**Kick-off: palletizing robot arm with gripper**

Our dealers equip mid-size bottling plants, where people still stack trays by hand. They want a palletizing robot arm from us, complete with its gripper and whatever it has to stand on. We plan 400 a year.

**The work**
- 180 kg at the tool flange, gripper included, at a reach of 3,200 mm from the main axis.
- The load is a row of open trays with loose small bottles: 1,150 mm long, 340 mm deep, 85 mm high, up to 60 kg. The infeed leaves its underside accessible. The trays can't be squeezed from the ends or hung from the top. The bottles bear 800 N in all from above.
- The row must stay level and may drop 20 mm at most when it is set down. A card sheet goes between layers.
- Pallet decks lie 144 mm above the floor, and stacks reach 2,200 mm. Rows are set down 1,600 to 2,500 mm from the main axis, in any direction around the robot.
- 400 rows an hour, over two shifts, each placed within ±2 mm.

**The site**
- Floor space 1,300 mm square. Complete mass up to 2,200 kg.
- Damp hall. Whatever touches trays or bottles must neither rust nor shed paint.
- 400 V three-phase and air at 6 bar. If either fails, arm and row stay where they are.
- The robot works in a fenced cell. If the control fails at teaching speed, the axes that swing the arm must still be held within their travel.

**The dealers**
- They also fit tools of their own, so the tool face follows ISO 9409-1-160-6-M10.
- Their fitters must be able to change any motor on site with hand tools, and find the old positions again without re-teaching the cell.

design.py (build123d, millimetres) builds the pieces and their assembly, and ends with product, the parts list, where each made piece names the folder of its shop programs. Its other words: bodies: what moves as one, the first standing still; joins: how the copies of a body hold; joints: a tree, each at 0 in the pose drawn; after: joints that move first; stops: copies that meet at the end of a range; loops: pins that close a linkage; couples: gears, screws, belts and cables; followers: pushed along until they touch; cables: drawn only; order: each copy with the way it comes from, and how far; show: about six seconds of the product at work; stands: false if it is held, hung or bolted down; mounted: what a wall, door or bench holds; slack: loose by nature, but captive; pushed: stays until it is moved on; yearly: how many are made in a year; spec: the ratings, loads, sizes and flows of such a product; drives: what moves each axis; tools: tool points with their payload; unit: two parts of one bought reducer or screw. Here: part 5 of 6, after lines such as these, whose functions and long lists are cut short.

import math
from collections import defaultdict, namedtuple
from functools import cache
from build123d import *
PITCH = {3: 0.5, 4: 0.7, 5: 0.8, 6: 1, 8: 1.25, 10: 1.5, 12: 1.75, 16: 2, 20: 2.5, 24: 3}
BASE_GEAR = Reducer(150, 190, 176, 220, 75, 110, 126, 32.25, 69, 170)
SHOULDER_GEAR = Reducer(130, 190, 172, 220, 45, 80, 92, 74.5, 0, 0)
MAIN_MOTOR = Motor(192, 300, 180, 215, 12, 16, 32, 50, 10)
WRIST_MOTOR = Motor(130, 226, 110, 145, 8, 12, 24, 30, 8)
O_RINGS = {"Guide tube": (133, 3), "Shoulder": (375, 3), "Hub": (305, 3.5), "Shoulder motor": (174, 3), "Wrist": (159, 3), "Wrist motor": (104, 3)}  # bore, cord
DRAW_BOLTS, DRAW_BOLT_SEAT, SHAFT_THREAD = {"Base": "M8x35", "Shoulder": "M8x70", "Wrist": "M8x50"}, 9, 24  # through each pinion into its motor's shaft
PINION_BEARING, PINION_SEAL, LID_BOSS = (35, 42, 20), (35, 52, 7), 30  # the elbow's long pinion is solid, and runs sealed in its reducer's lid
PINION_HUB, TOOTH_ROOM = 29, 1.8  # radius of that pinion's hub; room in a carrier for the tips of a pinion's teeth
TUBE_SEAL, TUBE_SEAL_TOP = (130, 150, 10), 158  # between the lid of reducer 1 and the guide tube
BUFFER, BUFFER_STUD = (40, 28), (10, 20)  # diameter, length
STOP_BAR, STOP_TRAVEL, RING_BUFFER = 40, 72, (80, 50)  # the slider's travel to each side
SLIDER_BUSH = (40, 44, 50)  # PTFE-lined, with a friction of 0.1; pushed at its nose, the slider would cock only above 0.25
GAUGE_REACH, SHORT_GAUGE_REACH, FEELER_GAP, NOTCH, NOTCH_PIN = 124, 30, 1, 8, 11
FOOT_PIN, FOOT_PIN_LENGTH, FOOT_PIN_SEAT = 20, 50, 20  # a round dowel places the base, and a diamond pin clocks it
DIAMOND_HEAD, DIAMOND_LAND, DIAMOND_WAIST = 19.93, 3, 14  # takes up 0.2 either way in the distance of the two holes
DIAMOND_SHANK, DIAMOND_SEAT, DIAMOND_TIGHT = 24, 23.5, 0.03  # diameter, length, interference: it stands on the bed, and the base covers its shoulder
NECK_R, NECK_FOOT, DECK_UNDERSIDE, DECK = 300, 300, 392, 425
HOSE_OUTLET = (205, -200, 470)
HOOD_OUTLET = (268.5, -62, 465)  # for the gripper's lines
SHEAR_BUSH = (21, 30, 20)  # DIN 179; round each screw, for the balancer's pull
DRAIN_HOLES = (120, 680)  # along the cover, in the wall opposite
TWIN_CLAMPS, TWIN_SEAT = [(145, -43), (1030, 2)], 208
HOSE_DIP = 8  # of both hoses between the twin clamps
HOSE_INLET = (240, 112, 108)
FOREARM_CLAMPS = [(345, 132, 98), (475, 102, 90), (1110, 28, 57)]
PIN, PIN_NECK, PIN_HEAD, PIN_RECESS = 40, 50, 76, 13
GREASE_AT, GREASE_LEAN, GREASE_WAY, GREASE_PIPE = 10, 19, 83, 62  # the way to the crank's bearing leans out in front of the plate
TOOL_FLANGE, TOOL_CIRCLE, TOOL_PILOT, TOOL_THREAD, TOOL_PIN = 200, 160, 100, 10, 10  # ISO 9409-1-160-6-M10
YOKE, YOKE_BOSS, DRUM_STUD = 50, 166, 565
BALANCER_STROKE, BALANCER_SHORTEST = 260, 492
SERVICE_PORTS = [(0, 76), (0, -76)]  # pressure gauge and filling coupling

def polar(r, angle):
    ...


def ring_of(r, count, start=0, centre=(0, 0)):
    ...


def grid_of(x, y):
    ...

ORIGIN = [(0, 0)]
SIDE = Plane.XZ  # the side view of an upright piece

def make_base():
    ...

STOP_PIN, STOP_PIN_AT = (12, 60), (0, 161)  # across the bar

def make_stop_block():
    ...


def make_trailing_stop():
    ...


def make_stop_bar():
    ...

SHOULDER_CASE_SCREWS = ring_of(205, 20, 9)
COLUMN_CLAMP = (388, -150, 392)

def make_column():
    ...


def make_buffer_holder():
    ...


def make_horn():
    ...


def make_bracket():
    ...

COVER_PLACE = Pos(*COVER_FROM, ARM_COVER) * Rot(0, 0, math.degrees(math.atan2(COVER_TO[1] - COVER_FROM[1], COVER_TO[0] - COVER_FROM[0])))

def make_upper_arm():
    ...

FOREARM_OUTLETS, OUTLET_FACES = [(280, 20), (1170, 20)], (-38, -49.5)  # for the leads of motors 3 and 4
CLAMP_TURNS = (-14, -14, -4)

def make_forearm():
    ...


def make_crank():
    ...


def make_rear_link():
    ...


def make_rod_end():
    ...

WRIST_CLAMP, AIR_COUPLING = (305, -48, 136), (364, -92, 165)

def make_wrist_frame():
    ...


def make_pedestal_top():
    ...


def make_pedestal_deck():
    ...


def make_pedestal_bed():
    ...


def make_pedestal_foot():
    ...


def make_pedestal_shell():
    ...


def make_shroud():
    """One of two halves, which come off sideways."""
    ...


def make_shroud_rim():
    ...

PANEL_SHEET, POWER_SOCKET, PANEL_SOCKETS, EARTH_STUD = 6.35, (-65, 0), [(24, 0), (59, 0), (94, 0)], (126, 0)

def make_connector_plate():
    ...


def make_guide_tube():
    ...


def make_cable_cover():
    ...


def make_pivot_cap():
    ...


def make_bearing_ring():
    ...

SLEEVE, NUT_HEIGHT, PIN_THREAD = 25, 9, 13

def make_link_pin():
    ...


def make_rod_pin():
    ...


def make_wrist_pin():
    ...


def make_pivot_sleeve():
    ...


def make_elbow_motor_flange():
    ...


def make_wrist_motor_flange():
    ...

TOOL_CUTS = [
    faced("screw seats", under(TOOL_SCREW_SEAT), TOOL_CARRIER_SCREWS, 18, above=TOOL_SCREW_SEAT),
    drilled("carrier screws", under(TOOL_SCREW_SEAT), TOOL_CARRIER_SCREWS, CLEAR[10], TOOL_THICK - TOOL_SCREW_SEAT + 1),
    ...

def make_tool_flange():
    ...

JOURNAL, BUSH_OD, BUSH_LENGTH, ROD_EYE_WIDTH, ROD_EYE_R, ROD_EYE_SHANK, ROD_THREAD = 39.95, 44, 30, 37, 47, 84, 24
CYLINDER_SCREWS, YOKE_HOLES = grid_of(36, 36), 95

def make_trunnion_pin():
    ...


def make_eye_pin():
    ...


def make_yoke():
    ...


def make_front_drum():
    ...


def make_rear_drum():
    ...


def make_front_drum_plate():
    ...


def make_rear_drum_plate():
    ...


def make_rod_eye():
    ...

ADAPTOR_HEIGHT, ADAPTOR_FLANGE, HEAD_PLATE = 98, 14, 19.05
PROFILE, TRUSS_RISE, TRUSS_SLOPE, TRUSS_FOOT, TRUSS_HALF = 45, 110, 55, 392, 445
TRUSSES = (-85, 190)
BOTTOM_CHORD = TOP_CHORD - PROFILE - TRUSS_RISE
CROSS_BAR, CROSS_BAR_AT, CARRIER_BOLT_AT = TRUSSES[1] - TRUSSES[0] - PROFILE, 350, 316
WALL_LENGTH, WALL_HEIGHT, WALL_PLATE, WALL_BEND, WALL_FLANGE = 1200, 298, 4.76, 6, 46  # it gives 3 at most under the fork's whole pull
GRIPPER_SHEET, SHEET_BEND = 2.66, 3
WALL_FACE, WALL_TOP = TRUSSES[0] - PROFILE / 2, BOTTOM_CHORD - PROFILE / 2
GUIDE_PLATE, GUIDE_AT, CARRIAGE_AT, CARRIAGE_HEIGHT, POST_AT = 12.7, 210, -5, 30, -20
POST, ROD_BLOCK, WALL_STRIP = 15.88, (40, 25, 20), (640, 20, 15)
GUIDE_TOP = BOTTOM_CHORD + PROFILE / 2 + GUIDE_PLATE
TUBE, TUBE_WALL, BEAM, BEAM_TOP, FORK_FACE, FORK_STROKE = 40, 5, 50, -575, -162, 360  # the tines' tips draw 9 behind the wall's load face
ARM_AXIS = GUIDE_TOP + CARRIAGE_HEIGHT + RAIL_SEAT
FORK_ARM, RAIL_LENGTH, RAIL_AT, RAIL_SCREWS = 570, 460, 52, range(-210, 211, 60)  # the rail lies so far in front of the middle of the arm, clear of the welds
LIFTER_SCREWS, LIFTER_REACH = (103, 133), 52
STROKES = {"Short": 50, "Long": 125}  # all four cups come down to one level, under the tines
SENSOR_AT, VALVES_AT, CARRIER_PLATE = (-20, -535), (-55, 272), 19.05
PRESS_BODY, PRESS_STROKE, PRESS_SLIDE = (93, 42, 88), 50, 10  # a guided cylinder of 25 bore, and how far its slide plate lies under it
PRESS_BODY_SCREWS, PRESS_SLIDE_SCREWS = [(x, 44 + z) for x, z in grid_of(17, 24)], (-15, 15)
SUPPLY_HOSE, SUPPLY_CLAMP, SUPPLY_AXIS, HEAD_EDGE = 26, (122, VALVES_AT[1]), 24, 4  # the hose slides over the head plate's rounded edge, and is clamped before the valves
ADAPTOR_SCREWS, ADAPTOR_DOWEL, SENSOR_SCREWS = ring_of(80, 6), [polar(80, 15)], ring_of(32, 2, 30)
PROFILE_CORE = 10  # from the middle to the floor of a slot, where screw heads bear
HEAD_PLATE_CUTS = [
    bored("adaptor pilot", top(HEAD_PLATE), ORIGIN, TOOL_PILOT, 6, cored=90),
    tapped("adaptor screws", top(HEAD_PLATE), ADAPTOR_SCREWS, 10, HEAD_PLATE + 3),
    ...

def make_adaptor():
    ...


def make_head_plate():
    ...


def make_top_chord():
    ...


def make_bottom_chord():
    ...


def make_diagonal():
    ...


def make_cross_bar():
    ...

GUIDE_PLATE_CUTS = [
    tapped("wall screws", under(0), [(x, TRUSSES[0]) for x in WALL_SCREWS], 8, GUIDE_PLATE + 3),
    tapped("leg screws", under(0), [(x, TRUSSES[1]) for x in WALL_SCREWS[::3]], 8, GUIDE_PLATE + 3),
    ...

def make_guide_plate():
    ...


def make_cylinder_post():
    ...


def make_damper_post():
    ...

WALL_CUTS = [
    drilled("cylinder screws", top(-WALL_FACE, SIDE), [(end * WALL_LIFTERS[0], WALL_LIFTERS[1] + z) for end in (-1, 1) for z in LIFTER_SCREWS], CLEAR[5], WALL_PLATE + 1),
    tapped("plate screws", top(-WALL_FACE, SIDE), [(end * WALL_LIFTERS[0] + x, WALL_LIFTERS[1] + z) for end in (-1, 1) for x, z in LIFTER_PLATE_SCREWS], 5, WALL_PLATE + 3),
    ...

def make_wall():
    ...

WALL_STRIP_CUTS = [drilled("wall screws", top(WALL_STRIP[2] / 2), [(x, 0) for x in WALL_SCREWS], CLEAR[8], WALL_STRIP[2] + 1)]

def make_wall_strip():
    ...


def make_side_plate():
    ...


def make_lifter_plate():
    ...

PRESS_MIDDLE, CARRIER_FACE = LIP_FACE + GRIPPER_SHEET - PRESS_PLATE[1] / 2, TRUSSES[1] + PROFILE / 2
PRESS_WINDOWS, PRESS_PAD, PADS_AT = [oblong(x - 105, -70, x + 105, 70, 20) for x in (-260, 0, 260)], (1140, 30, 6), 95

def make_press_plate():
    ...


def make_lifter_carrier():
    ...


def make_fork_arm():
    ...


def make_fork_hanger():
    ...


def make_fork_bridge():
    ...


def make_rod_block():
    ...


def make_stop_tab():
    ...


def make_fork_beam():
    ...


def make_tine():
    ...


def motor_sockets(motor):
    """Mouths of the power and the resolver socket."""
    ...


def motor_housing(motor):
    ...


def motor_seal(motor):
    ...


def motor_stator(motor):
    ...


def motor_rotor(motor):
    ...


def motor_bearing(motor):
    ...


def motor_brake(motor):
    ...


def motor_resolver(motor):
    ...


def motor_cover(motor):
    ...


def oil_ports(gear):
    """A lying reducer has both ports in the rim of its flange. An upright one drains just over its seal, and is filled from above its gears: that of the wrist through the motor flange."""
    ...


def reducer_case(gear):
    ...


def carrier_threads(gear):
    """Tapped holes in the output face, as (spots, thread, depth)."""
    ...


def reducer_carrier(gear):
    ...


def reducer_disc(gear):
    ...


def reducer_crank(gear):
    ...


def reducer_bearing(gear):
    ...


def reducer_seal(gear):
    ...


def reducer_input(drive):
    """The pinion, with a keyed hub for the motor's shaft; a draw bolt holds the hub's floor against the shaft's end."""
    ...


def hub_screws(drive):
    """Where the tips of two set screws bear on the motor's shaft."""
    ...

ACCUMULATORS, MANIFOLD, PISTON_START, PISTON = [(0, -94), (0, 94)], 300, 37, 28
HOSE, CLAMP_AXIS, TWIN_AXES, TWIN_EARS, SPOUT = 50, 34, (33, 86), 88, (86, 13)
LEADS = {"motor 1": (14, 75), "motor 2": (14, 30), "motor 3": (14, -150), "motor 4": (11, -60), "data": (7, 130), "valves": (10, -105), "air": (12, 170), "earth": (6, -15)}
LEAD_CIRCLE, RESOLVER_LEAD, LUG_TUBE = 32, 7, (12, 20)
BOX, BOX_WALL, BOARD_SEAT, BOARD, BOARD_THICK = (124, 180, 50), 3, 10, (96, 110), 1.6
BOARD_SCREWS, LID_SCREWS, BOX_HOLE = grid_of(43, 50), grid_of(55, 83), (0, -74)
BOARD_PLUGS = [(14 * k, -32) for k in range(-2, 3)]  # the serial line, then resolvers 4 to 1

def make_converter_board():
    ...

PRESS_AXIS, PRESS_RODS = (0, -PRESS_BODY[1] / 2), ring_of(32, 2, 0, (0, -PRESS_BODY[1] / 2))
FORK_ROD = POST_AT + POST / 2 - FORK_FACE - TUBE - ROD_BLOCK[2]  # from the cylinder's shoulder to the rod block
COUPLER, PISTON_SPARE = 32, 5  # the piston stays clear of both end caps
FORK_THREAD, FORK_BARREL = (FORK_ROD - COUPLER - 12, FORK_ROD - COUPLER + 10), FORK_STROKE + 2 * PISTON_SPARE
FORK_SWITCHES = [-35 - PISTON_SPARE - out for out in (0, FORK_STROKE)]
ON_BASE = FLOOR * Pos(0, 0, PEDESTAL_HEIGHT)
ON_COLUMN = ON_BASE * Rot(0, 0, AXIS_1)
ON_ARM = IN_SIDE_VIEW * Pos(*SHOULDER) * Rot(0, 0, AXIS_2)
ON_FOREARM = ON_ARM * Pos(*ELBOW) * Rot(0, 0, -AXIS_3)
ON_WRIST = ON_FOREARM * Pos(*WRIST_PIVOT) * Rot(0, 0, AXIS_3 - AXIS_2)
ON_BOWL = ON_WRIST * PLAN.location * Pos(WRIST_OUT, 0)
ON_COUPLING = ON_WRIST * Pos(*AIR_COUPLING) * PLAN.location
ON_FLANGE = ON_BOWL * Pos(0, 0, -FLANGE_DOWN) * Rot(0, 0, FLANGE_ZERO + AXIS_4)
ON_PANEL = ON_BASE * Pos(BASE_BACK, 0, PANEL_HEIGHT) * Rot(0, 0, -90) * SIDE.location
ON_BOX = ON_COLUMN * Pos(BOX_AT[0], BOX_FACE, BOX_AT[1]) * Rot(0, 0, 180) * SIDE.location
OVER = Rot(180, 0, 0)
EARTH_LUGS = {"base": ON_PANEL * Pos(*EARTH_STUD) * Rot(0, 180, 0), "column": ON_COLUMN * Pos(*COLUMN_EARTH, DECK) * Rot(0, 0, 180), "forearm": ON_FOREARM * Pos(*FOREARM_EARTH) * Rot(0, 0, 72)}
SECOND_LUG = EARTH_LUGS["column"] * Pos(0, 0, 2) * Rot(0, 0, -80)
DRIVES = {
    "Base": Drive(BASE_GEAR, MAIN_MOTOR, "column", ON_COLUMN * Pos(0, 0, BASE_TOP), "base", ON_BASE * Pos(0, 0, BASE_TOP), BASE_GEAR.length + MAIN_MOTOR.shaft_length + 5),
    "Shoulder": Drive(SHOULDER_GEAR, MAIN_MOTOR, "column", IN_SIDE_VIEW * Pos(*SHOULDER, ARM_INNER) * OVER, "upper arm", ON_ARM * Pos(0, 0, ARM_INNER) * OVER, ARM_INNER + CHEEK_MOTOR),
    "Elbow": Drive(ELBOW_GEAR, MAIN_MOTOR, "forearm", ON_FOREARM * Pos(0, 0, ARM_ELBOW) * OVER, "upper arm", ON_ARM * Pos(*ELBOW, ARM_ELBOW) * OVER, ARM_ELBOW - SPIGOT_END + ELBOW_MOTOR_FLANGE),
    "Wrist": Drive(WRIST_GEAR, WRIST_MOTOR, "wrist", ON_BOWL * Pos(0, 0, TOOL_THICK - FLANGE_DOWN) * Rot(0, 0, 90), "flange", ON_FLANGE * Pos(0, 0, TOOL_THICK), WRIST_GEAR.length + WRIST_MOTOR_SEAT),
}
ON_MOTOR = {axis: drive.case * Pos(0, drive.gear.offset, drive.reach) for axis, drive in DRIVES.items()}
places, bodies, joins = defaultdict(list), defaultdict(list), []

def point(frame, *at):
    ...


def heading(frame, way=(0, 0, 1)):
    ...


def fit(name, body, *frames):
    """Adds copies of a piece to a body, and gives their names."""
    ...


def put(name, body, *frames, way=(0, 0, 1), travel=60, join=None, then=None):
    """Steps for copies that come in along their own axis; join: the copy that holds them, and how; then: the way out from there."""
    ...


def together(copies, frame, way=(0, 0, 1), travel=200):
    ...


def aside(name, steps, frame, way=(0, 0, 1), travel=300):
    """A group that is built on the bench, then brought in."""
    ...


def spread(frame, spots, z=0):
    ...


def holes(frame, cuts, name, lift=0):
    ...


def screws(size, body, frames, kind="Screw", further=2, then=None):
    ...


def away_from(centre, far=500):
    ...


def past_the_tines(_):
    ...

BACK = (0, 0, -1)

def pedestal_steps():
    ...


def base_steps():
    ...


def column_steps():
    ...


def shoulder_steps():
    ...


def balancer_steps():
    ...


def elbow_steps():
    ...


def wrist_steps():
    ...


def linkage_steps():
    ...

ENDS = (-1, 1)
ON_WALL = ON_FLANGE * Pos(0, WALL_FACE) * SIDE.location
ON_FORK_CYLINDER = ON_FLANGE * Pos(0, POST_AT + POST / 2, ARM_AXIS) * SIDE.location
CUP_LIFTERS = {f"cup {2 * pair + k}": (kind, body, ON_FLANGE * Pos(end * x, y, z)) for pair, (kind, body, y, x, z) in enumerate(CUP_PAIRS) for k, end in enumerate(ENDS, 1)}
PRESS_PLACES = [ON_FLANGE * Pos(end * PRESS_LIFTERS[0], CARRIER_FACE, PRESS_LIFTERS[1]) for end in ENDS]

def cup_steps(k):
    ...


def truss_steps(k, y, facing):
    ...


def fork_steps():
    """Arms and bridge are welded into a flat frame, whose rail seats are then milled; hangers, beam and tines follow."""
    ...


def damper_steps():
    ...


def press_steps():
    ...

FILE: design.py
def gripper_steps():
    head, guide = ON_FLANGE * Pos(0, 0, -ADAPTOR_HEIGHT - HEAD_PLATE), ON_FLANGE * Pos(0, 0, GUIDE_TOP - GUIDE_PLATE)
    outside = ON_FLANGE * Pos(0, CARRIER_FACE + CARRIER_PLATE, BOTTOM_CHORD) * Rot(-90, 0, 0)
    strip = ON_FLANGE * Pos(0, TRUSSES[0], WALL_TOP - WALL_PLATE - WALL_STRIP[2] / 2) * OVER
    sides = [ON_FLANGE * Pos(end * (WALL_LENGTH - GRIPPER_SHEET) / 2 - GRIPPER_SHEET / 2, WALL_FACE + WALL_PLATE, WALL_TOP - WALL_HEIGHT) * Plane.YZ.location for end in ENDS]
    frame = [
        {"put": fit("Head plate", "flange", head)},
        *[step for truss in zip((1, 2), TRUSSES, (180, 0)) for step in truss_steps(*truss)],
        *put("Cross bar", "flange", *[ON_FLANGE * Pos(end * CROSS_BAR_AT, sum(TRUSSES) / 2, BOTTOM_CHORD) * Rot(0, 0, 90) for end in ENDS], way=BACK),
        *screws("M8x60", "flange", spread(ON_WALL, [(end * CROSS_BAR_AT, BOTTOM_CHORD) for end in ENDS], PROFILE_CORE - PROFILE / 2)),
        *put("Lifter carrier", "flange", *[ON_FLANGE * Pos(0, CARRIER_FACE + CARRIER_PLATE / 2) * Rot(0, 0, turn) * SIDE.location * Pos(0, 0, -CARRIER_PLATE / 2) for turn in (0, 180)], way=(0, -1, 0), travel=120),
        *screws("M8x80", "flange", spread(outside, [(end * CROSS_BAR_AT, 0) for end in ENDS])),
        *screws("M8x70", "flange", spread(outside * OVER, [(end * CARRIER_BOLT_AT, 0) for end in ENDS], CARRIER_PLATE + PROFILE / 2 + PROFILE_CORE), further=30, then=lambda _: [0, 0, -200]),
        *put("Nut M8", "flange", *spread(outside, [(end * CARRIER_BOLT_AT, 0) for end in ENDS]), travel=15),
        *put("Guide plate", "flange", guide, way=(0, -1, 0), travel=340),
        *screws("M8x45", "flange", holes(guide, GUIDE_PLATE_CUTS, "leg screws", PROFILE / 2 + PROFILE_CORE)),
        *aside("wall", [{"put": fit("Wall", "flange", ON_FLANGE)}, *put("Side plate", "flange", *sides, way=(1, 0, 0), join=("Wall-1", "weld"))], ON_FLANGE, BACK, 60),
        *put("Wall strip", "flange", strip),
        *screws("M8x80", "flange", holes(strip, WALL_STRIP_CUTS, "wall screws")),
        *put("Cylinder post", "flange", ON_FORK_CYLINDER * Pos(0, GUIDE_TOP - ARM_AXIS), travel=120),
        *screws("M8x30", "flange", holes(guide, GUIDE_PLATE_CUTS, "post screws")),
        *together(fit("Fork cylinder", "flange", ON_FORK_CYLINDER) + fit("Fork piston", "fork", ON_FORK_CYLINDER), ON_FORK_CYLINDER, BACK, 480),
        *put("Nose nut", "flange", ON_FORK_CYLINDER * Pos(0, 0, POST), travel=120),
        *put("Rod nut", "fork", ON_FORK_CYLINDER * Pos(0, 0, FORK_ROD - COUPLER - 5), travel=30),
        *put("Rod coupler", "fork", ON_FORK_CYLINDER * Pos(0, 0, FORK_ROD) * OVER, way=BACK, travel=30),
        *cup_steps(1),
        *cup_steps(2),
        *put("Sensor", "flange", ON_WALL * Pos(*SENSOR_AT)),
        *screws("M5x10", "flange", [at * OVER for at in holes(ON_FLANGE, WALL_CUTS, "sensor screws", -WALL_PLATE)], "Cover screw"),
        *aside("fork", fork_steps(), ON_FLANGE, (0, -1, 0), FORK_ARM + 30),  # the coupler is turned into its block
        *screws("M5x18", "flange", holes(guide, GUIDE_PLATE_CUTS, "carriage screws"), further=50, then=past_the_tines),
        *damper_steps(),
        *screws("M8x30", "flange", holes(guide, GUIDE_PLATE_CUTS, "damper post screws"), further=50, then=past_the_tines),
        *press_steps(),
        *put("Valve terminal", "flange", head * Pos(*VALVES_AT, HEAD_PLATE)),
        *screws("M6x25", "flange", holes(head, HEAD_PLATE_CUTS, "valve screws", 12)),
        *put("Supply clamp", "flange", head * Pos(*SUPPLY_CLAMP, HEAD_PLATE)),
        *screws("M6x25", "flange", holes(head, HEAD_PLATE_CUTS, "clamp screws", 12)),
        *put("Dowel", "flange", *holes(head, HEAD_PLATE_CUTS, "dowel hole", -14), join=("Head plate-1", "press")),
    ]
    return [
        *put("Adaptor", "flange", ON_FLANGE, way=BACK),
        *screws("M10x30", "flange", holes(ON_FLANGE, TOOL_CUTS, "tool screws", ADAPTOR_FLANGE), then=away_from(ON_FLANGE)),
        *aside("gripper", frame, ON_FLANGE, BACK, 100),
        *put("Gripper bolt", "flange", *holes(head, HEAD_PLATE_CUTS, "adaptor screws", ADAPTOR_FLANGE), travel=32, then=away_from(ON_FLANGE, 130)),
    ]


order = [*pedestal_steps(), *base_steps(), *column_steps(), *shoulder_steps(), *balancer_steps(), *elbow_steps(), *wrist_steps(), *linkage_steps(), *gripper_steps()]


# Harness. A leg is a body, a frame and points in it

def cable(d, finish, *legs):
    spots = [(body, Vector(point(frame, *at))) for body, frame, points in legs for at in points]
    ways = [(b[1] - a[1]).normalized() for a, b in zip(spots, spots[1:])]
    steps = [(b[1] - a[1]).length for a, b in zip(spots, spots[1:])]
    tangents = [ways[0], *((u / g + v / h).normalized() for u, v, g, h in zip(ways, ways[1:], steps, steps[1:])), ways[-1]]
    return {"d": d, "finish": finish, "through": [[body, list(at), [round(v, 4) for v in way]] for (body, at), way in zip(spots, tangents)]}


def from_base(name, panel_x, *legs, behind=8, finish="black plastic"):
    """A lead from the connector plate in a loose coil to the guide tube, up to the bush that grips it, and on. Over 1.4 m of it lie free to take up the turn of axis 1."""
    d, angle = LEADS[name]
    x, y = polar(LEAD_CIRCLE, angle)
    coil = [(*polar(r + x, turn), z + y) for r, turn, z in ((235, 222, 52), (235, 275, 52), (220, 330, 52), (190, 30, 54), (130, 95, 60), (60, 160, 90))]
    return cable(d, finish, ("base", ON_PANEL, [(panel_x, 0, -behind), (panel_x, 0, -130)]), ("base", ON_BASE, coil), ("base", ON_COLUMN, [(x, y, 180), (x, y, 210)]),
                 ("column", ON_COLUMN, [(x, y, DECK_UNDERSIDE - 4), (x, y, DECK_UNDERSIDE + 12)]), *legs)


def up_the_arm(level, y=0, z=0):
    """Through both twin clamps and the hollow of the upper arm, where it dips under the bridges."""
    height = TWIN_SEAT + TWIN_AXES[level] + z
    lower, upper = ([(x + end * 25, across + y, height) for end in ENDS] for x, across in TWIN_CLAMPS)
    dip = [(x, across + y, height - HOSE_DIP) for x, across, _ in (point(COVER_PLACE, along, 0) for along in DRAIN_HOLES)]
    return "upper arm", ON_ARM, [*lower, *dip, *upper]


def inner_hose(u=0, v=0):
    """Its arch over the elbow is 610 long; the way over the ring takes 585 at most."""
    (x, y, z), (a, b, c) = HOSE_OUTLET, HOSE_INLET
    return [("column", ON_COLUMN, [(x - u, y - 8, z - v), (x - u, y - 18, z - v), (275 - u, -282 - v, 545)]), ("upper arm", ON_ARM, [(-40, 20 + u, 262 + v)]), up_the_arm(0, u, v),
            ("upper arm", ON_ARM, [(1150, -14 + u, 302 + v)]), ("forearm", ON_FOREARM, [(88, 74 + u, 372 + v), (216 + v, 106 + u, 272 + v), (a + v, b + u, c + 20), (a + v, b + u, c + 8)])]


def outer_hose(u=0):
    """It is in two lengths; between the forearm's first two clamps its lines lie bare."""
    x, y, z = COLUMN_CLAMP
    along = [(a + end * 15, b + end * 15 * math.tan(math.radians(turn)) + u, c + CLAMP_AXIS) for (a, b, c), turn in zip(FOREARM_CLAMPS, CLAMP_TURNS) for end in ENDS]
    return [("column", ON_COLUMN, [(x + u, y + 20, z + CLAMP_AXIS), (x + u, y - 20, z + CLAMP_AXIS), (362 + u, -300, 410), (328 + u, -358, 520)]), ("upper arm", ON_ARM, [(-40, 42 - u, 322)]), up_the_arm(1, -u),
            ("upper arm", ON_ARM, [(1150, 14 - u, 376), (1250, -46 - u, 440)]), ("forearm", ON_FOREARM, [(152, 162 + u, 364), (262, 176 + u, 200), *along[:2]]),
            ("forearm", ON_FOREARM, [*along[2:4], (780, 52 + u, 100), *along[4:]]),
            ("wrist", ON_WRIST, [(-50, -22 + u, 148), *[(WRIST_CLAMP[0] + a, WRIST_CLAMP[1] + u, WRIST_CLAMP[2] + CLAMP_AXIS) for a in (-190, -20, 30)]])]


def to_motor(axis, socket):
    x, y, z = motor_sockets(DRIVES[axis].motor)[socket]
    return DRIVES[axis].fixed, ON_MOTOR[axis], [(x, y, z + 25), (x, y, z - 8)]


def from_board(plug):
    """From a plug on the converter board through the box's floor and the hollow post."""
    (x, y), k = BOARD_PLUGS[plug], plug - 2
    return [("column", ON_BOX, [(x, y, BOARD_SEAT + BOARD_THICK + 1), (x, y, 20), (0.8 * x, y - 20, 40), (9 * k, BOX_HOLE[1], 18), (9 * k, BOX_HOLE[1], -10)]),
            ("column", ON_COLUMN, [(-160, 90, 490 + 9 * k), (-130, 58, 490 + 9 * k), (-100, 58, 490 + 9 * k)])]


def through_hood(u, v):
    return "column", ON_COLUMN, [(70, -63 + u, 466 - v), (150, -72 + u, 468 - v), (HOSE_OUTLET[0] - u, -150, HOSE_OUTLET[2] - v)]


def out_of_forearm(outlet, u, v):
    x, y = FOREARM_OUTLETS[outlet]
    return "forearm", ON_FOREARM, [(HOSE_INLET[0] + v, HOSE_INLET[1] + u, 75), *[(330, 100 + u, 25), (750, 70 + u, 15), (1100, 30 + u, 10)] * outlet, *[(x + u, y, OUTLET_FACES[outlet] + z) for z in (24, 6, -20)]]


def to_wrist_motor(u):
    return "wrist", ON_WRIST, [(-80, -36 + u, -122), (22, -90, -52 + u), (105, -20, u), (150, 120, u), (205, 200, u)]


def to_gripper(u):
    """From the end of the outer hose in a slack coil round the flange, through the clamp on the head plate, to the valves."""
    coil = [(*polar(r + u, angle), z) for r, angle, z in ((165, -20, -130), (145, 40, -205), (138, 110, -225), (138, 180, -245), (142, 250, -280), (148, 320, -298), (152, 30, -305), (160, 100, -310))]
    (x, y), z = SUPPLY_CLAMP, SUPPLY_AXIS - ADAPTOR_HEIGHT
    loop = [(-110 - u, -112, -66), (40, -190 - u, -116), (245 + u, -190 - u, -130), (348 + u, -36, -90), (275 + u, 190 + u, -76), (x + 85, y - 12 + u, z)]
    return [("wrist", ON_WRIST, [(390, -56 + u, 150)]), ("wrist", ON_BOWL, coil),
            ("flange", ON_FLANGE, [*loop, *[(x + a, y + u, z) for a in (30, 14, -14)], (VALVES_AT[0] + 90, y + u, -66), (VALVES_AT[0] + 66, y + u, -66)])]


def from_valve(k):
    x = VALVES_AT[0] + 19 * (k - 3)
    return "flange", ON_FLANGE, [(x, VALVES_AT[1] + 42, -66), (x, 335, -68), (x, 372, -120), (x, 320, -172), (x, 150, -174)]


def to_fork(end, strand):
    """Spiral tube, 970 long, that the fork draws from 240 to 600; then over the bridge, where it is tied."""
    coil = [(end * (108 + x), 200 - 12 * k - 8 * strand, ARM_AXIS + z) for k in range(21) for x, z in [polar(30, 90 - 90 * k)]]
    x = end * (120 + 8 * strand)
    return [("flange", ON_FLANGE, coil[:10]), ("fork", ON_FLANGE, [*coil[10:], (x, FORK_FACE + TUBE, ARM_AXIS + 28), (x + end * 12, FORK_FACE - 10, ARM_AXIS + 28)])]


def to_wall(end, strand):
    """Over the fork's arm, and round the end of the front truss."""
    return [("flange", ON_FLANGE, [(end * (x + 8 * strand), y, z) for x, y, z in ((230, 330, -128), (370, 190, -125), (410, 20, -150), (440, -100, -190))])]


def air_tubes():
    """Two to each cylinder, and a lead to its end switches; each cup's ejector shares the valve port that lowers it."""
    tubes, lower_port, tube, lead = [], [(48, -24, 150), (50, -24, 36), (36, -24, 10), (23, -24, 10)], (6, "red plastic"), (4, "grey plastic")

    def switches(kind):
        return [(11, -40, 215), (11, -31, 180), (11, -31, 32 + STROKES[kind])]

    for k, end, (cup, (kind, body, at)) in zip((0, 6, 1, 5), ENDS * 2, CUP_LIFTERS.items()):
        lines = [(tube, body, [(0, -30, 235), (0, -15, 185), (0, -15, 160)]), (tube, cup, [(12 * (3 - k), -85, 190), (0, -LIFTER_REACH, 85), (0, -LIFTER_REACH, 60)]),
                 (tube, body, [(36, -40, 225), *lower_port]), (lead, body, switches(kind))]
        for strand, (line, carrier, points) in enumerate(lines):
            start = from_valve(k + 0.2 * strand - 0.3)[2][:4 if body == "fork" else 3]
            tubes.append(cable(*line, ("flange", ON_FLANGE, start), *(to_fork if body == "fork" else to_wall)(end, strand), (carrier, at, points)))
    _, depth, height = PRESS_BODY
    press_lines = [(tube, [(-10, -75, 115), (-24, -78, 36), (-24, -56, 10), (-24, -depth, 10)]), (tube, [(*PRESS_AXIS, height + 22), (*PRESS_AXIS, height)]),
                   (lead, [(11, -depth - 1, height + 20), (11, -depth - 1, 32 + PRESS_STROKE)])]
    for end, at in zip(ENDS, PRESS_PLACES):
        for strand, (line, points) in enumerate(press_lines, -1):
            over_the_arm = (GUIDE_AT * end, 365 + 8 * strand, -155)
            round_the_chord = [(-end * 85, 66 + 8 * strand, 215), (-end * (76 + 8 * strand), 25, 146), (-end * (55 + 8 * strand), -14, 134)]
            tubes.append(cable(*line, ("flange", ON_FLANGE, [*from_valve(3 + end + strand / 3)[2][:3], over_the_arm]), ("flange", at, [*round_the_chord, *points])))
    for k, port, switch in zip((3, 3.33), (-11, -59 - FORK_BARREL), FORK_SWITCHES):
        tubes.append(cable(*tube, ("flange", ON_FLANGE, from_valve(k)[2][:4 if k == 3 else 3]), ("flange", ON_FORK_CYLINDER, [(-62, 20, min(port - 20, -60)), (-39, 0, port), (-19, 0, port)])))
        way = -1 if k == 3 else 1
        tubes.append(cable(*lead, ("flange", ON_FLANGE, from_valve(k - 0.16)[2][:4]), ("flange", ON_FORK_CYLINDER, [(-24, 34, switch + way * 90), (0, 23, switch + way * 40), (0, 21, switch + way * 11)])))
    return tubes


def forearm_earth():
    """From a second lug on the column's earth screw through the inner hose, and out of its fitting to a screw on the forearm."""
    (lug, mouth), (x, y, z), (length, height) = LUG_TUBE, HOSE_INLET, SPOUT
    *legs, (_, _, arch) = inner_hose()
    out = [(x, y, z + 42), (x, y - 6, z + height + 6), *[(x, y - along, z + height) for along in (21, 27, length - 4, length + 2)]]
    return cable(LEADS["earth"][0], "black plastic", ("column", SECOND_LUG, [(lug, 0, mouth), (lug, 0, mouth + 14)]), ("column", ON_COLUMN, [(84, 58, 506), (56, 20, 506)]), through_hood(0, 0), *legs,
                 ("forearm", ON_FOREARM, arch[:2] + out), ("forearm", EARTH_LUGS["forearm"], [(lug + mouth + along, 0, 4) for along in (0, -6)]))


def harness():
    black, power, (lug, mouth) = "black plastic", POWER_SOCKET[0], LUG_TUBE
    return [
        cable(HOSE, black, *inner_hose()),
        cable(HOSE, black, *outer_hose()[:5]),
        cable(HOSE, black, *outer_hose()[5:]),
        cable(32, black, ("forearm", ON_FOREARM, [(*FOREARM_OUTLETS[1], OUTLET_FACES[1] + z) for z in (-4, -20)]), ("wrist", ON_WRIST, to_wrist_motor(0)[2][:3])),  # sleeve round the leads of motor 4
        cable(SUPPLY_HOSE, black, ("wrist", ON_WRIST, outer_hose()[-1][2][-1:]), *to_gripper(0)),
        cable(12, black, ("wrist", ON_COUPLING, [(-34, -4, 44)]), ("air coupling", ON_COUPLING, [(0, 0, 8), (0, 0, -68)])),
        from_base("motor 1", power - 36, ("column", ON_COLUMN, [(15, 54, 560), (30, 54, 770), (44, 112, 845)]), to_motor("Base", 0)),
        from_base("motor 2", power - 12, ("column", ON_COLUMN, [(50, 54, 560), (66, 54, 740), (92, 190, 850), (250, 450, 810), (365, 490, 760)]), to_motor("Shoulder", 0)),
        from_base("motor 3", power + 12, through_hood(9, -9), *inner_hose(9, -9), out_of_forearm(0, 9, -9), ("forearm", ON_FOREARM, [(200, 10, -400), (115, 0, -550)]), to_motor("Elbow", 0)),
        from_base("motor 4", power + 36, through_hood(9, 9), *inner_hose(9, 9), out_of_forearm(1, 9, 9), to_wrist_motor(-9), to_motor("Wrist", 0)),
        cable(RESOLVER_LEAD, black, *from_board(4), ("column", ON_COLUMN, [(-60, 54, 560), (-50, 54, 770), (-28, 112, 840)]), to_motor("Base", 1)),
        cable(RESOLVER_LEAD, black, *from_board(3), ("column", ON_COLUMN, [(-35, 54, 560), (-5, 54, 750), (20, 230, 830), (220, 430, 790), (305, 465, 755)]), to_motor("Shoulder", 1)),
        cable(RESOLVER_LEAD, black, *from_board(2), ("column", ON_COLUMN, [(-45, 10, 495)]), through_hood(-9, -9), *inner_hose(-9, -9), out_of_forearm(0, -9, -9), ("forearm", ON_FOREARM, [(190, -10, -420), (70, -10, -590)]), to_motor("Elbow", 1)),
        cable(RESOLVER_LEAD, black, *from_board(1), ("column", ON_COLUMN, [(-55, 5, 482)]), through_hood(-9, 9), *inner_hose(-9, 9), out_of_forearm(1, -9, 9), to_wrist_motor(9), to_motor("Wrist", 1)),
        from_base("data", PANEL_SOCKETS[0][0], *[(body, frame, points[::-1]) for body, frame, points in from_board(0)[::-1]]),
        *[from_base(name, x, ("column", ON_COLUMN, [(70, -44, 464 + u), *[(HOOD_OUTLET[0] + a, HOOD_OUTLET[1], HOOD_OUTLET[2] + u) for a in (-38, -10, 22)], (365 + u, -80, 440 + u)]), *outer_hose(u), *to_gripper(u), finish=finish)
          for name, x, u, finish in (("valves", PANEL_SOCKETS[1][0], 6, black), ("air", PANEL_SOCKETS[2][0], -6, "blue plastic"))],
        from_base("earth", EARTH_STUD[0] - lug, ("column", ON_COLUMN, [(38, 10, 470), (66, 40, 498)]), ("column", EARTH_LUGS["column"], [(lug, 0, mouth + 14), (lug, 0, mouth)]), behind=mouth, finish="green plastic"),
        forearm_earth(),
        cable(5, "grey plastic", ("flange", ON_FLANGE, from_valve(2.33)[2][:3]), *to_wall(-1, -1), ("flange", ON_FLANGE, [(-382, -114, -306), (-220, -114, -431), (-135, -116, -500)]), ("flange", ON_WALL * Pos(*SENSOR_AT, 15), [(-80, 0, 0), (-60, 0, 0)])),
        *air_tubes(),
    ]


# Parts list

ORANGE, BLACK, GREY = "#ee6a17 paint", "black paint", "#55565e paint"
IRON, CAST_ALLOY, ALLOY, EXTRUSION, STAINLESS, STEEL, SHEET, TEMPERED = ("ductile iron", "aluminium A356", "aluminium 6061-T6", "aluminium 6063-T6", "stainless steel 304", "mild steel S235", "steel DC01", "alloy steel 42CrMo4")
MADE = [  # the iron is EN-GJS-500-7, and the foundry hardens A356 to T6 before it is machined
    (STEEL, GREY, ["Pedestal foot", "Pedestal shell", "Pedestal top"]),
    (IRON, ORANGE, ["Base", "Column", "Horn", "Bracket", "Upper arm"]),
    (IRON, BLACK, ["Yoke", "Rod eye"]),
    (CAST_ALLOY, ORANGE, ["Crank", "Rear link", "Rod end", "Wrist frame"]),
    (CAST_ALLOY, BLACK, ["Forearm"]),
    (SHEET, BLACK, ["Shroud", "Cable cover"]),
    (STEEL, ORANGE, ["Pivot cap", "Bearing ring"]),
    (STEEL, BLACK, ["Connector plate"]),
    (TEMPERED, ORANGE, ["Rod pin"]),
    (TEMPERED, "blackened steel", ["Link pin", "Wrist pin", "Pivot sleeve", "Trunnion pin", "Eye pin"]),
    ("steel C45", "blackened steel", ["Tool flange", "Guide tube"]),
    (ALLOY, ORANGE, ["Elbow motor flange", "Wrist motor flange"]),
    (ALLOY, BLACK, ["Front drum plate", "Rear drum plate"]),
    (EXTRUSION, BLACK, ["Front drum", "Rear drum"]),
    (ALLOY, "aluminium", ["Adaptor", "Head plate", "Guide plate", "Cylinder post", "Lifter carrier"]),
    (EXTRUSION, "aluminium", ["Top chord", "Bottom chord", "Diagonal", "Cross bar"]),
    (STAINLESS, "stainless steel", ["Wall", "Side plate", "Press plate", "Fork arm", "Fork hanger", "Fork bridge", "Fork beam", "Tine"]),
    ("FR4", "green plastic", ["Converter board"]),
    (SHEET, BLACK, ["Shroud rim"]),
    (ALLOY, "aluminium", ["Wall strip"]),
    (STAINLESS, "stainless steel", ["Rod block", "Stop tab", "Lifter plate"]),
    (ALLOY, "aluminium", ["Damper post"]),
    (IRON, BLACK, ["Stop block"]),
    (TEMPERED, "blackened steel", ["Trailing stop", "Stop bar"]),
    (STEEL, ORANGE, ["Buffer holder"]),
    (STEEL, GREY, ["Pedestal deck"]),
]


def copies_of(name, piece):
    return [(at, piece) for at in places[name]]

def threads(spots, d, z0, z1, male=False, pitch=0, frame=Pos()):
    return [{"male": male, "d": d, "pitch": pitch or PITCH[d], "from": point(frame, *spot, z0), "to": point(frame, *spot, z1)} for spot in spots]


def bought(name, material, finish, grams, tapped_holes=()):
    return {"bought": name, "material": material, "finish": finish, "grams": grams, **({"threads": tapped_holes} if tapped_holes else {})}


def motor_pieces(size, motor, name, grams):
    in_shaft = threads(ORIGIN, 8, -motor.shaft_length, SHAFT_THREAD - motor.shaft_length)
    parts = [("housing", "aluminium", BLACK), ("stator", "electrical steel and copper", "copper"), ("rotor", "steel", "steel"), ("bearing", "bearing steel 100Cr6", "ground steel"), ("brake", "steel", "zinc steel"),
             ("resolver", "steel", "steel"), ("cover", "aluminium", BLACK), ("oil seal", "rubber FKM", "black rubber")]
    return {f"{size} motor {part}": bought(name, material, finish, mass, in_shaft * (part == "rotor")) for (part, material, finish), mass in zip(parts, grams)}


def reducer_pieces(axis, name, paint, grams):
    gear, reach = DRIVES[axis].gear, DRIVES[axis].reach
    in_case = [thread for port in oil_ports(gear) for thread in threads(ORIGIN, 10, 0, -10, pitch=1, frame=port)]
    in_case += {"Base": threads(ring_of(MAIN_MOTOR.bolt_circle / 2, 4, 45, (0, gear.offset)), 12, reach, reach - 24), "Shoulder": threads(SHOULDER_CASE_SCREWS, 12, gear.flange_to, gear.flange_to - 25)}.get(axis, [])
    in_carrier = [thread for spots, d, depth in carrier_threads(gear) for thread in threads(spots, d, 0, depth)]
    in_hub = [thread for seat in hub_screws(DRIVES[axis]) for thread in threads(ORIGIN, 8, 0, PINION_HUB - MAIN_MOTOR.shaft / 2, frame=seat) if axis not in DRAW_BOLTS]
    parts = [(f"{axis} reducer case", IRON, paint, in_case), (f"{axis} reducer carrier", IRON, "blackened steel", in_carrier), (f"{axis} cycloid disc", "hardened steel", "ground steel", []),
             (f"{axis} crankshaft", "hardened steel", "ground steel", []), (f"{axis} main bearing", "bearing steel 100Cr6", "ground steel", []), (f"{axis} oil seal", "rubber FKM", "black rubber", []),
             (f"{axis} pinion", "hardened steel", "ground steel", in_hub), ("Centre gear", "hardened steel", "ground steel", [])]
    return {part: bought(name, material, finish, mass, tapped_holes) for (part, material, finish, tapped_holes), mass in zip(parts, grams)}


def lifter_pieces(kind):
    name = f"guided air cylinder 16 x {STROKES[kind]}, double-acting, 121 N at 6 bar, with two end switches, throttles and piloted check valve"
    in_back = threads([(0, z) for z in LIFTER_SCREWS], 5, 0, 6.5, frame=SIDE.location) * (kind == "Long")
    return {f"{kind} lifter body": bought(name, "aluminium", "aluminium", 480, in_back), f"{kind} lifter slide": bought(name, "steel", "chrome", 160, threads([(0, -LIFTER_REACH)], 8, -10, -1))}


def parts_list():
    taper, crossed = "taper roller bearing 32008, 40 x 68 x 19", "crossed roller bearing 200 x 260 x 25, split outer ring, sealed on both sides, food-grade grease, 157 kN"
    balancer, rail = f"hydraulic cylinder 63/36 x {BALANCER_STROKE}, 250 bar, with accumulator block and rupture disc", f"profile rail and carriage 20, long, {RAIL_LENGTH} long, 21.2 kN"
    pusher = f"round air cylinder 32 x {FORK_BARREL}, 483 N at 6 bar, with two end switches, exhaust throttles and piloted check valves with hand vents"
    presser = f"guided air cylinder 25 x {PRESS_STROKE}, double-acting, 295 N at 6 bar, with two end switches, throttles and piloted check valves"
    roller = "sealed double-row cylindrical roller bearing NNF 5008, 40 x 68 x 38, 79 kN"
    standards = {"Screw": "ISO4762", "Elbow screw": "ISO4762", "Holder screw": "ISO4762", "Cap screw": "ISO7380", "Cover screw": "ISO7380"}
    pieces = {name: {"folder": name.lower().replace(" ", "_"), "material": material, "finish": finish} for material, finish, names in MADE for name in names}
    for name in places:
        kind, _, size = name.rpartition(" ")
        if kind in standards:
            pieces[name] = {"bought": f"{standards[kind]} {size}", "finish": ORANGE if kind in ("Elbow screw", "Holder screw", "Cap screw") else "zinc steel"}
    return pieces | {
        **motor_pieces("Main", MAIN_MOTOR, "AC servomotor 192 square, oil-tight shaft, 400 V, 5.7 kW at 3000 rpm, 36 N m at stall, 90 peak, with 24 V brake of 72 N m and resolver", [6500, 14500, 8500, 200, 3500, 250, 2200, 12]),
        **motor_pieces("Wrist", WRIST_MOTOR, "AC servomotor 130 square, oil-tight shaft, 400 V, 2.6 kW at 4500 rpm, 12 N m at stall, 30 peak, with 24 V brake of 13 N m and resolver", [2300, 4300, 2600, 130, 1200, 250, 800, 10]),
        **reducer_pieces("Base", "hollow cycloidal reducer 171:1, 3100 N m, with motor flange", BLACK, [27000, 31000, 4500, 900, 1300, 150, 500, 6000]),
        **reducer_pieces("Shoulder", "cycloidal reducer 171:1, 7000 N m", BLACK, [28000, 33000, 5500, 2300, 1200, 150, 700]),
        **reducer_pieces("Elbow", "cycloidal reducer 171:1, 4900 N m, long solid input shaft", ORANGE, [15400, 18000, 3000, 1300, 800, 110, 2000]),
        **reducer_pieces("Wrist", "cycloidal reducer 81:1, 780 N m", ORANGE, [6000, 4200, 750, 250, 350, 70, 300]),
        **{f"{name} O-ring": {"bought": "ORING %gx%g" % size, "material": "rubber NBR"} for name, size in O_RINGS.items()},
        **{f"{name} bush": bought(f"slit rubber cable grommet for {hole}", "rubber NBR", "black rubber", grams) for name, hole, grams in (
            ("Column", "a 124 bore, eight leads", 240), ("Hood", "a 36 hole, two leads", 25), ("Box", "a 64 x 20 slot, five leads", 12), ("Elbow lead", "a 40 hole, leads of 14 and 7", 22),
            ("Wrist lead", "a 40 hole, leads of 11 and 7", 23))},
        "Earth lug": bought("bare ring terminal 10 mm2, M8, angled", "copper", "tin", 7),
        "Straight lug": bought("straight tubular cable lug 10 mm2, M8", "copper", "tin", 6),
        "Shear bush": bought("hardened bush DIN 179 %g x %g x %g" % SHEAR_BUSH, "hardened steel", "ground steel", 56),
        "Oil plug": bought("screw plug M10x1 with captive NBR seal, steel, hexagon socket 5", "steel", "zinc steel", 8, threads(ORIGIN, 10, 0, -8, True, 1)),
        "Zeroing gauge": bought(f"gauge cartridge M8 with cap, feeler {GAUGE_REACH} long", "steel", "zinc steel", 45, threads(ORIGIN, 8, 0, -10, True)),
        "Short zeroing gauge": bought(f"gauge cartridge M8 with cap, feeler {SHORT_GAUGE_REACH} long", "steel", "zinc steel", 25, threads(ORIGIN, 8, 0, -10, True)),
        "Notch pin": bought("hardened reference pin M8 with centre notch", "hardened steel", "zinc steel", 14, threads(ORIGIN, 8, 0, -10, True)),
        "Grease nipple": bought("grease nipple DIN 71412 A, M10x1", "steel", "zinc steel", 7, threads(ORIGIN, 10, 0, -5.5, True, 1)),
        "Grease pipe": bought(f"extension for a grease nipple, M10x1 taper, {GREASE_PIPE} long", "steel", ORANGE, 70, threads(ORIGIN, 10, 0, -10, True, 1) + threads(ORIGIN, 10, GREASE_PIPE, GREASE_PIPE - 8, pitch=1)),
        "Tube seal": bought("rotary shaft seal %g x %g x %g, type A, nbr" % TUBE_SEAL, "rubber NBR", "black rubber", 70),
        "Pinion seal": bought("rotary shaft seal %g x %g x %g, type A, nbr" % PINION_SEAL, "rubber NBR", "black rubber", 13),
        "Pinion bearing": bought("drawn cup needle bearing HK3520, %g x %g x %g" % PINION_BEARING, "bearing steel 100Cr6", "ground steel", 44),
        "Stop pin": {"bought": "ISO2338 %gx%g" % STOP_PIN},
        "Ring buffer": bought(f"polyurethane tube buffer {RING_BUFFER[0]} x {STOP_BAR} x {RING_BUFFER[1]}, 95 Shore A", "rubber", "black rubber", 285),
        "Slider bush": bought("wrapped composite bush %g x %g x %g" % SLIDER_BUSH, "steel, bronze and PTFE", "bronze", 97),
        "Buffer": bought("polyurethane stop buffer %g x %g, 95 Shore A, M10 stud" % BUFFER, "rubber", "black rubber", 70, threads(ORIGIN, BUFFER_STUD[0], 0, -BUFFER_STUD[1], True)),
        "Eye bearing outer ring": bought(roller, "bearing steel 100Cr6", "ground steel", 330),
        "Eye bearing inner ring": bought(roller, "bearing steel 100Cr6", "ground steel", 220),
        "Crank bearing outer ring": bought(crossed, "bearing steel 100Cr6", "ground steel", 1800),
        "Crank bearing inner ring": bought(crossed, "bearing steel 100Cr6", "ground steel", 2200),
        "Crank bearing seal": bought(crossed, "rubber NBR", "black rubber", 10),
        "Taper bearing outer ring": bought(taper, "bearing steel 100Cr6", "ground steel", 89),
        "Taper bearing inner ring": bought(taper, "bearing steel 100Cr6", "ground steel", 181),
        "Pivot seal": bought("rotary shaft seal 50 x 68 x 7, type A, nbr", "rubber NBR", "black rubber", 18),
        "Lock nut": bought("self-locking slotted nut M40x1.5, size KM8", "steel", "blackened steel", 85, threads(ORIGIN, PIN, 0, NUT_HEIGHT, pitch=1.5)),
        "Tie rod tube": bought("carbon-fibre tube 46 x 4, cut to length", "carbon fibre", "#26272b plastic", 1000),
        "Balancer barrel": bought(balancer, "steel", BLACK, 9500, threads(CYLINDER_SCREWS, 12, YOKE / 2, YOKE / 2 + 20) + threads(ACCUMULATORS, 18, MANIFOLD, MANIFOLD + 16, pitch=1.5)
                                  + threads(SERVICE_PORTS, 14, MANIFOLD + 36, MANIFOLD + 24, pitch=1.5)),
        "Balancer rod": bought(balancer, "hardened steel", "chrome", 3600, threads(ORIGIN, 24, -ROD_EYE_SHANK, ROD_THREAD - ROD_EYE_SHANK, True)),
        "Accumulator": bought("nitrogen accumulator 0.75 l, 250 bar, precharged to 100, M18x1.5 with captive seal", "steel", BLACK, 2900, threads(ORIGIN, 18, 0, 12, True, 1.5)),
        "Pressure gauge": bought("pressure gauge 40, 0 to 250 bar, back entry M14x1.5 with captive seal", "stainless steel", BLACK, 90, threads(ORIGIN, 14, 0, -10, True, 1.5)),
        "Filling coupling": bought("self-closing filling and bleeding coupling with cap, 630 bar, M14x1.5 with captive seal", "steel", "zinc steel", 70, threads(ORIGIN, 14, 0, -10, True, 1.5)),
        "Bellows": bought("rod bellows 60/36, seven folds, 35 to 300 long", "rubber NBR", "black rubber", 90),
        "Barrel band": bought("stepless ear clamp 66", "stainless steel", "stainless steel", 10),
        "Rod band": bought("stepless ear clamp 42", "stainless steel", "stainless steel", 7),
        "Bush": bought("wrapped composite bush 40 x 44 x 30", "steel, bronze and PTFE", "bronze", 58),
        "Trunnion cap": bought("cover plug for a 44 bore", "rubber NBR", "black rubber", 18),
        "Hose clamp": bought("hinged conduit clamp, size 50", "PA6", "black plastic", 80),
        "Twin clamp": bought("hinged twin conduit clamp, size 50", "PA6", "black plastic", 220),
        "Hose fitting": bought("flanged conduit fitting, size 50", "PA6", "black plastic", 45),
        "Branch fitting": bought("flanged conduit fitting with side gland, size 50", "PA6", "black plastic", 70),
        "End clamp": bought("hinged conduit clamp with end sleeve, size 50", "PA6", "black plastic", 105),
        "Hose band": bought("stepless ear clamp 66", "stainless steel", "stainless steel", 10),
        "Power socket": bought("heavy-duty connector size 24B, 24 poles and earth, 500 V 40 A, keyed", "aluminium", "grey paint", 320),
        "Signal socket": bought("circular panel socket M16x1.5, 12 poles, keyed", "brass", "nickel", 35, threads(ORIGIN, 16, 0, -10, True, 1.5)),
        "Air inlet": bought("push-in bulkhead fitting M16x1.5 for 12 tube", "brass", "nickel", 35, threads(ORIGIN, 16, 0, -10, True, 1.5)),
        "Air coupling": bought("self-closing quick coupling for 12 hose, with blanking plug", "brass", "nickel", 110),
        "Converter box": bought("die-cast enclosure 124 x 180 x 50, IP65", "aluminium", BLACK, 470, threads(LID_SCREWS, 4, BOX[2], BOX[2] - 12) + threads(BOARD_SCREWS, 3, BOARD_SEAT, 2)),
        "Converter lid": bought("enclosure lid 124 x 180 with gasket", "aluminium", BLACK, 180),
        "Fork cylinder": bought(pusher, "stainless steel", "stainless steel", 560, threads(ORIGIN, 30, 0, 26, True, 1.5)),
        "Fork piston": bought(pusher, "stainless steel", "chrome", 400, threads(ORIGIN, 10, *FORK_THREAD, True, 1.25)),
        "Nose nut": bought("mounting nut M30x1.5, 41 across flats", "steel", "zinc steel", 58, threads(ORIGIN, 30, 0, 9, pitch=1.5)),
        "Rod nut": {"bought": "ISO4035 M10x1.25"},
        "Rod coupler": bought("self-aligning rod coupler M10x1.25", "steel", "zinc steel", 90, threads(ORIGIN, 10, 0, -15, True, 1.25) + threads(ORIGIN, 10, COUPLER, COUPLER - 13, pitch=1.25)),
        "Shock absorber": bought("shock absorber M14x1.5 with end stop, stroke 12, 20 J", "steel", "blackened steel", 60, threads(ORIGIN, 14, -7, -78, True, 1.5)),
        "Damper nut": bought("mounting nut M14x1.5, 17 across flats", "steel", "zinc steel", 5, threads(ORIGIN, 14, 0, 5, pitch=1.5)),
        "Rail": bought(rail, "hardened steel", "ground steel", 970),
        "Carriage": bought(rail, "hardened steel", "steel", 390, threads(grid_of(25, 16), 5, CARRIAGE_HEIGHT, CARRIAGE_HEIGHT - 6)),
        **lifter_pieces("Long"),
        **lifter_pieces("Short"),
        "Press cylinder": bought(presser, "aluminium", "aluminium", 780, threads(PRESS_BODY_SCREWS, 6, 0, 13, frame=SIDE.location)),
        "Press slide": bought(presser, "steel", "chrome", 680, threads([(x, PRESS_AXIS[1]) for x in PRESS_SLIDE_SCREWS], 8, -PRESS_SLIDE, -1)),
        "Press pad": bought("rubber strip %g x %g, 50 Shore A, food grade, cut to length" % PRESS_PAD[1:], "rubber NBR", "black rubber", 250),
        "Tube plug": bought(f"ribbed plug for square tube {TUBE} x {TUBE_WALL}", "LDPE", "light grey plastic", 8),
        "Profile cap": bought(f"end cap for slot profile {PROFILE}", "PA6", "light grey plastic", 7),
        "Mitre cap": bought(f"end cap for slot profile {PROFILE}, for a mitred end", "PA6", "light grey plastic", 7),
        "Supply clamp": bought(f"hinged conduit clamp with strain relief, size {SUPPLY_HOSE}", "PA6", "black plastic", 30),
        "Cup stem": bought("suction cup stem M8 with in-line ejector", "brass", "nickel", 50, threads(ORIGIN, 8, 0, 12, True)),
        "Suction cup": bought("vacuum suction cup 50 mm, flat, nitrile", "rubber NBR", "black rubber", 12),
        "Valve terminal": bought("valve terminal, seven double solenoid valves 24 V 1 W, with sixteen sensor inputs", "aluminium", "light grey plastic", 1100),
        "Sensor": bought("photoelectric sensor 24 V 1 W, PNP, die-cast housing", "zinc", "#3f7fc0 paint", 150, threads(SENSOR_SCREWS, 5, 0, 8)),
        "Foot bolt": {"bought": "ISO4017 M24x90"},
        "Pedestal bed": bought("pourable epoxy resin for bedding machine seats", "resin", "#55565e plastic", 1650),
        "Foot washer": {"bought": "ISO7089 M24"},
        "Foot dowel": {"bought": f"ISO2338 {FOOT_PIN}x{FOOT_PIN_LENGTH}"},
        "Diamond pin": bought(f"diamond locating pin, shank {DIAMOND_SHANK} m6, head {DIAMOND_HEAD}, {FOOT_PIN_LENGTH} long", "hardened steel", "ground steel", 115),
        "Dowel": {"bought": "ISO2338 12x28"},
        "Tool dowel": {"bought": f"ISO2338 {TOOL_PIN}x28"},
        "Holder dowel": {"bought": "ISO2338 20x50"},
        "Drum stud": {"bought": f"ROD M8x{DRUM_STUD}"},
        "Gripper bolt": {"bought": "ISO4017 M10x30"},
        "Set screw": {"bought": "ISO4026 M8x10"},
        "Nut M8": {"bought": "ISO7040 M8"},
        # The heads of the sensor's screws lie against the trays, and those under the press plate close over the bottles
        **{f"Cover screw {size}": {"bought": f"ISO7380 {size}", "material": "stainless steel", "finish": "stainless steel"} for size in ("M5x10", "M8x12")},
    }


def hinge(name, on, moves, frame, limits=None, pose=0):
    return {"name": name, "type": "hinge", "on": on, "moves": moves, "at": point(frame), "axis": heading(frame), **({"range": [end - pose for end in limits]} if limits else {})}


def slide(name, on, frame, way, stroke):
    return {"name": name, "type": "slide", "on": on, "moves": name, "at": point(frame), "axis": heading(frame, way), "range": [0, stroke]}


def loop(first, second, frame):
    return {"between": [first, second], "at": point(frame), "axis": heading(frame)}


if __name__ == "__main__":
    assembly = Compound(children=[
        *[at * piece for at, piece in copies_of("Pedestal foot", make_pedestal_foot())],  # Pedestal foot
        *[at * piece for at, piece in copies_of("Pedestal shell", make_pedestal_shell())],  # Pedestal shell
        *[at * piece for at, piece in copies_of("Pedestal top", make_pedestal_top())],  # Pedestal top
        *[at * piece for at, piece in copies_of("Pedestal deck", make_pedestal_deck())],  # Pedestal deck
        *[at * piece for at, piece in copies_of("Pedestal bed", make_pedestal_bed())],  # Pedestal bed
        *[at * piece for at, piece in copies_of("Base", make_base())],  # Base
        *[at * piece for at, piece in copies_of("Shroud", make_shroud())],  # Shroud
        *[at * piece for at, piece in copies_of("Shroud rim", make_shroud_rim())],  # Shroud rim
        *[at * piece for at, piece in copies_of("Connector plate", make_connector_plate())],  # Connector plate
        *[at * piece for at, piece in copies_of("Guide tube", make_guide_tube())],  # Guide tube
        *[at * piece for at, piece in copies_of("Column", make_column())],  # Column
        *[at * piece for at, piece in copies_of("Horn", make_horn())],  # Horn
        *[at * piece for at, piece in copies_of("Bracket", make_bracket())],  # Bracket
        *[at * piece for at, piece in copies_of("Converter board", make_converter_board())],  # Converter board
        *[at * piece for at, piece in copies_of("Upper arm", make_upper_arm())],  # Upper arm
        *[at * piece for at, piece in copies_of("Cable cover", make_cable_cover())],  # Cable cover
        *[at * piece for at, piece in copies_of("Yoke", make_yoke())],  # Yoke
        *[at * piece for at, piece in copies_of("Trunnion pin", make_trunnion_pin())],  # Trunnion pin
        *[at * piece for at, piece in copies_of("Front drum", make_front_drum())],  # Front drum
        *[at * piece for at, piece in copies_of("Rear drum", make_rear_drum())],  # Rear drum
        *[at * piece for at, piece in copies_of("Front drum plate", make_front_drum_plate())],  # Front drum plate
        *[at * piece for at, piece in copies_of("Rear drum plate", make_rear_drum_plate())],  # Rear drum plate
        *[at * piece for at, piece in copies_of("Rod eye", make_rod_eye())],  # Rod eye
        *[at * piece for at, piece in copies_of("Eye pin", make_eye_pin())],  # Eye pin
        *[at * piece for at, piece in copies_of("Forearm", make_forearm())],  # Forearm
        *[at * piece for at, piece in copies_of("Elbow motor flange", make_elbow_motor_flange())],  # Elbow motor flange
        *[at * piece for at, piece in copies_of("Crank", make_crank())],  # Crank
        *[at * piece for at, piece in copies_of("Bearing ring", make_bearing_ring())],  # Bearing ring
        *[at * piece for at, piece in copies_of("Rear link", make_rear_link())],  # Rear link
        *[at * piece for at, piece in copies_of("Rod end", make_rod_end())],  # Rod end
        *[at * piece for at, piece in copies_of("Link pin", make_link_pin())],  # Link pin
        *[at * piece for at, piece in copies_of("Rod pin", make_rod_pin())],  # Rod pin
        *[at * piece for at, piece in copies_of("Wrist pin", make_wrist_pin())],  # Wrist pin
        *[at * piece for at, piece in copies_of("Pivot sleeve", make_pivot_sleeve())],  # Pivot sleeve
        *[at * piece for at, piece in copies_of("Pivot cap", make_pivot_cap())],  # Pivot cap
        *[at * piece for at, piece in copies_of("Wrist frame", make_wrist_frame())],  # Wrist frame
        *[at * piece for at, piece in copies_of("Wrist motor flange", make_wrist_motor_flange())],  # Wrist motor flange
        *[at * piece for at, piece in copies_of("Tool flange", make_tool_flange())],  # Tool flange
        *[at * piece for at, piece in copies_of("Adaptor", make_adaptor())],  # Adaptor
        *[at * piece for at, piece in copies_of("Head plate", make_head_plate())],  # Head plate
        *[at * piece for at, piece in copies_of("Top chord", make_top_chord())],  # Top chord
        *[at * piece for at, piece in copies_of("Bottom chord", make_bottom_chord())],  # Bottom chord
        *[at * piece for at, piece in copies_of("Diagonal", make_diagonal())],  # Diagonal
        *[at * piece for at, piece in copies_of("Cross bar", make_cross_bar())],  # Cross bar
        *[at * piece for at, piece in copies_of("Guide plate", make_guide_plate())],  # Guide plate
        *[at * piece for at, piece in copies_of("Cylinder post", make_cylinder_post())],  # Cylinder post
        *[at * piece for at, piece in copies_of("Wall", make_wall())],  # Wall
        *[at * piece for at, piece in copies_of("Wall strip", make_wall_strip())],  # Wall strip
        *[at * piece for at, piece in copies_of("Side plate", make_side_plate())],  # Side plate
        *[at * piece for at, piece in copies_of("Lifter carrier", make_lifter_carrier())],  # Lifter carrier
        *[at * piece for at, piece in copies_of("Press plate", make_press_plate())],  # Press plate
        *[at * piece for at, piece in copies_of("Fork arm", make_fork_arm())],  # Fork arm
        *[at * piece for at, piece in copies_of("Fork hanger", make_fork_hanger())],  # Fork hanger
        *[at * piece for at, piece in copies_of("Fork bridge", make_fork_bridge())],  # Fork bridge
        *[at * piece for at, piece in copies_of("Rod block", make_rod_block())],  # Rod block
        *[at * piece for at, piece in copies_of("Fork beam", make_fork_beam())],  # Fork beam
        *[at * piece for at, piece in copies_of("Tine", make_tine())],  # Tine
        *[at * piece for at, piece in copies_of("Stop tab", make_stop_tab())],  # Stop tab
        *[at * piece for at, piece in copies_of("Lifter plate", make_lifter_plate())],  # Lifter plate
        *[at * piece for at, piece in copies_of("Damper post", make_damper_post())],  # Damper post
        *[at * piece for at, piece in copies_of("Stop block", make_stop_block())],  # Stop block
        *[at * piece for at, piece in copies_of("Trailing stop", make_trailing_stop())],  # Trailing stop
        *[at * piece for at, piece in copies_of("Stop bar", make_stop_bar())],  # Stop bar
        *[at * piece for at, piece in copies_of("Buffer holder", make_buffer_holder())],  # Buffer holder
        *[at * piece for at, piece in copies_of("Main motor housing", motor_housing(MAIN_MOTOR))],  # Main motor housing
        *[at * piece for at, piece in copies_of("Main motor stator", motor_stator(MAIN_MOTOR))],  # Main motor stator
        *[at * piece for at, piece in copies_of("Main motor rotor", motor_rotor(MAIN_MOTOR))],  # Main motor rotor
        *[at * piece for at, piece in copies_of("Main motor bearing", motor_bearing(MAIN_MOTOR))],  # Main motor bearing
        *[at * piece for at, piece in copies_of("Main motor brake", motor_brake(MAIN_MOTOR))],  # Main motor brake
        *[at * piece for at, piece in copies_of("Main motor resolver", motor_resolver(MAIN_MOTOR))],  # Main motor resolver
        *[at * piece for at, piece in copies_of("Main motor cover", motor_cover(MAIN_MOTOR))],  # Main motor cover
        *[at * piece for at, piece in copies_of("Main motor oil seal", motor_seal(MAIN_MOTOR))],  # Main motor oil seal
        *[at * piece for at, piece in copies_of("Wrist motor housing", motor_housing(WRIST_MOTOR))],  # Wrist motor housing
        *[at * piece for at, piece in copies_of("Wrist motor stator", motor_stator(WRIST_MOTOR))],  # Wrist motor stator
        *[at * piece for at, piece in copies_of("Wrist motor rotor", motor_rotor(WRIST_MOTOR))],  # Wrist motor rotor
        *[at * piece for at, piece in copies_of("Wrist motor bearing", motor_bearing(WRIST_MOTOR))],  # Wrist motor bearing
        *[at * piece for at, piece in copies_of("Wrist motor brake", motor_brake(WRIST_MOTOR))],  # Wrist motor brake
        *[at * piece for at, piece in copies_of("Wrist motor resolver", motor_resolver(WRIST_MOTOR))],  # Wrist motor resolver
        *[at * piece for at, piece in copies_of("Wrist motor cover", motor_cover(WRIST_MOTOR))],  # Wrist motor cover
        *[at * piece for at, piece in copies_of("Wrist motor oil seal", motor_seal(WRIST_MOTOR))],  # Wrist motor oil seal
        *[at * piece for at, piece in copies_of("Base reducer case", reducer_case(BASE_GEAR))],  # Base reducer case
        *[at * piece for at, piece in copies_of("Base reducer carrier", reducer_carrier(BASE_GEAR))],  # Base reducer carrier
        *[at * piece for at, piece in copies_of("Base cycloid disc", reducer_disc(BASE_GEAR))],  # Base cycloid disc
        *[at * piece for at, piece in copies_of("Base crankshaft", reducer_crank(BASE_GEAR))],  # Base crankshaft
        *[at * piece for at, piece in copies_of("Base main bearing", reducer_bearing(BASE_GEAR))],  # Base main bearing
        *[at * piece for at, piece in copies_of("Base oil seal", reducer_seal(BASE_GEAR))],  # Base oil seal
        *[at * piece for at, piece in copies_of("Base pinion", reducer_input(DRIVES["Base"]))],  # Base pinion
        *[at * piece for at, piece in copies_of("Shoulder reducer case", reducer_case(SHOULDER_GEAR))],  # Shoulder reducer case
        *[at * piece for at, piece in copies_of("Shoulder reducer carrier", reducer_carrier(SHOULDER_GEAR))],  # Shoulder reducer carrier
        *[at * piece for at, piece in copies_of("Shoulder cycloid disc", reducer_disc(SHOULDER_GEAR))],  # Shoulder cycloid disc
        *[at * piece for at, piece in copies_of("Shoulder crankshaft", reducer_crank(SHOULDER_GEAR))],  # Shoulder crankshaft
        *[at * piece for at, piece in copies_of("Shoulder main bearing", reducer_bearing(SHOULDER_GEAR))],  # Shoulder main bearing
        *[at * piece for at, piece in copies_of("Shoulder oil seal", reducer_seal(SHOULDER_GEAR))],  # Shoulder oil seal
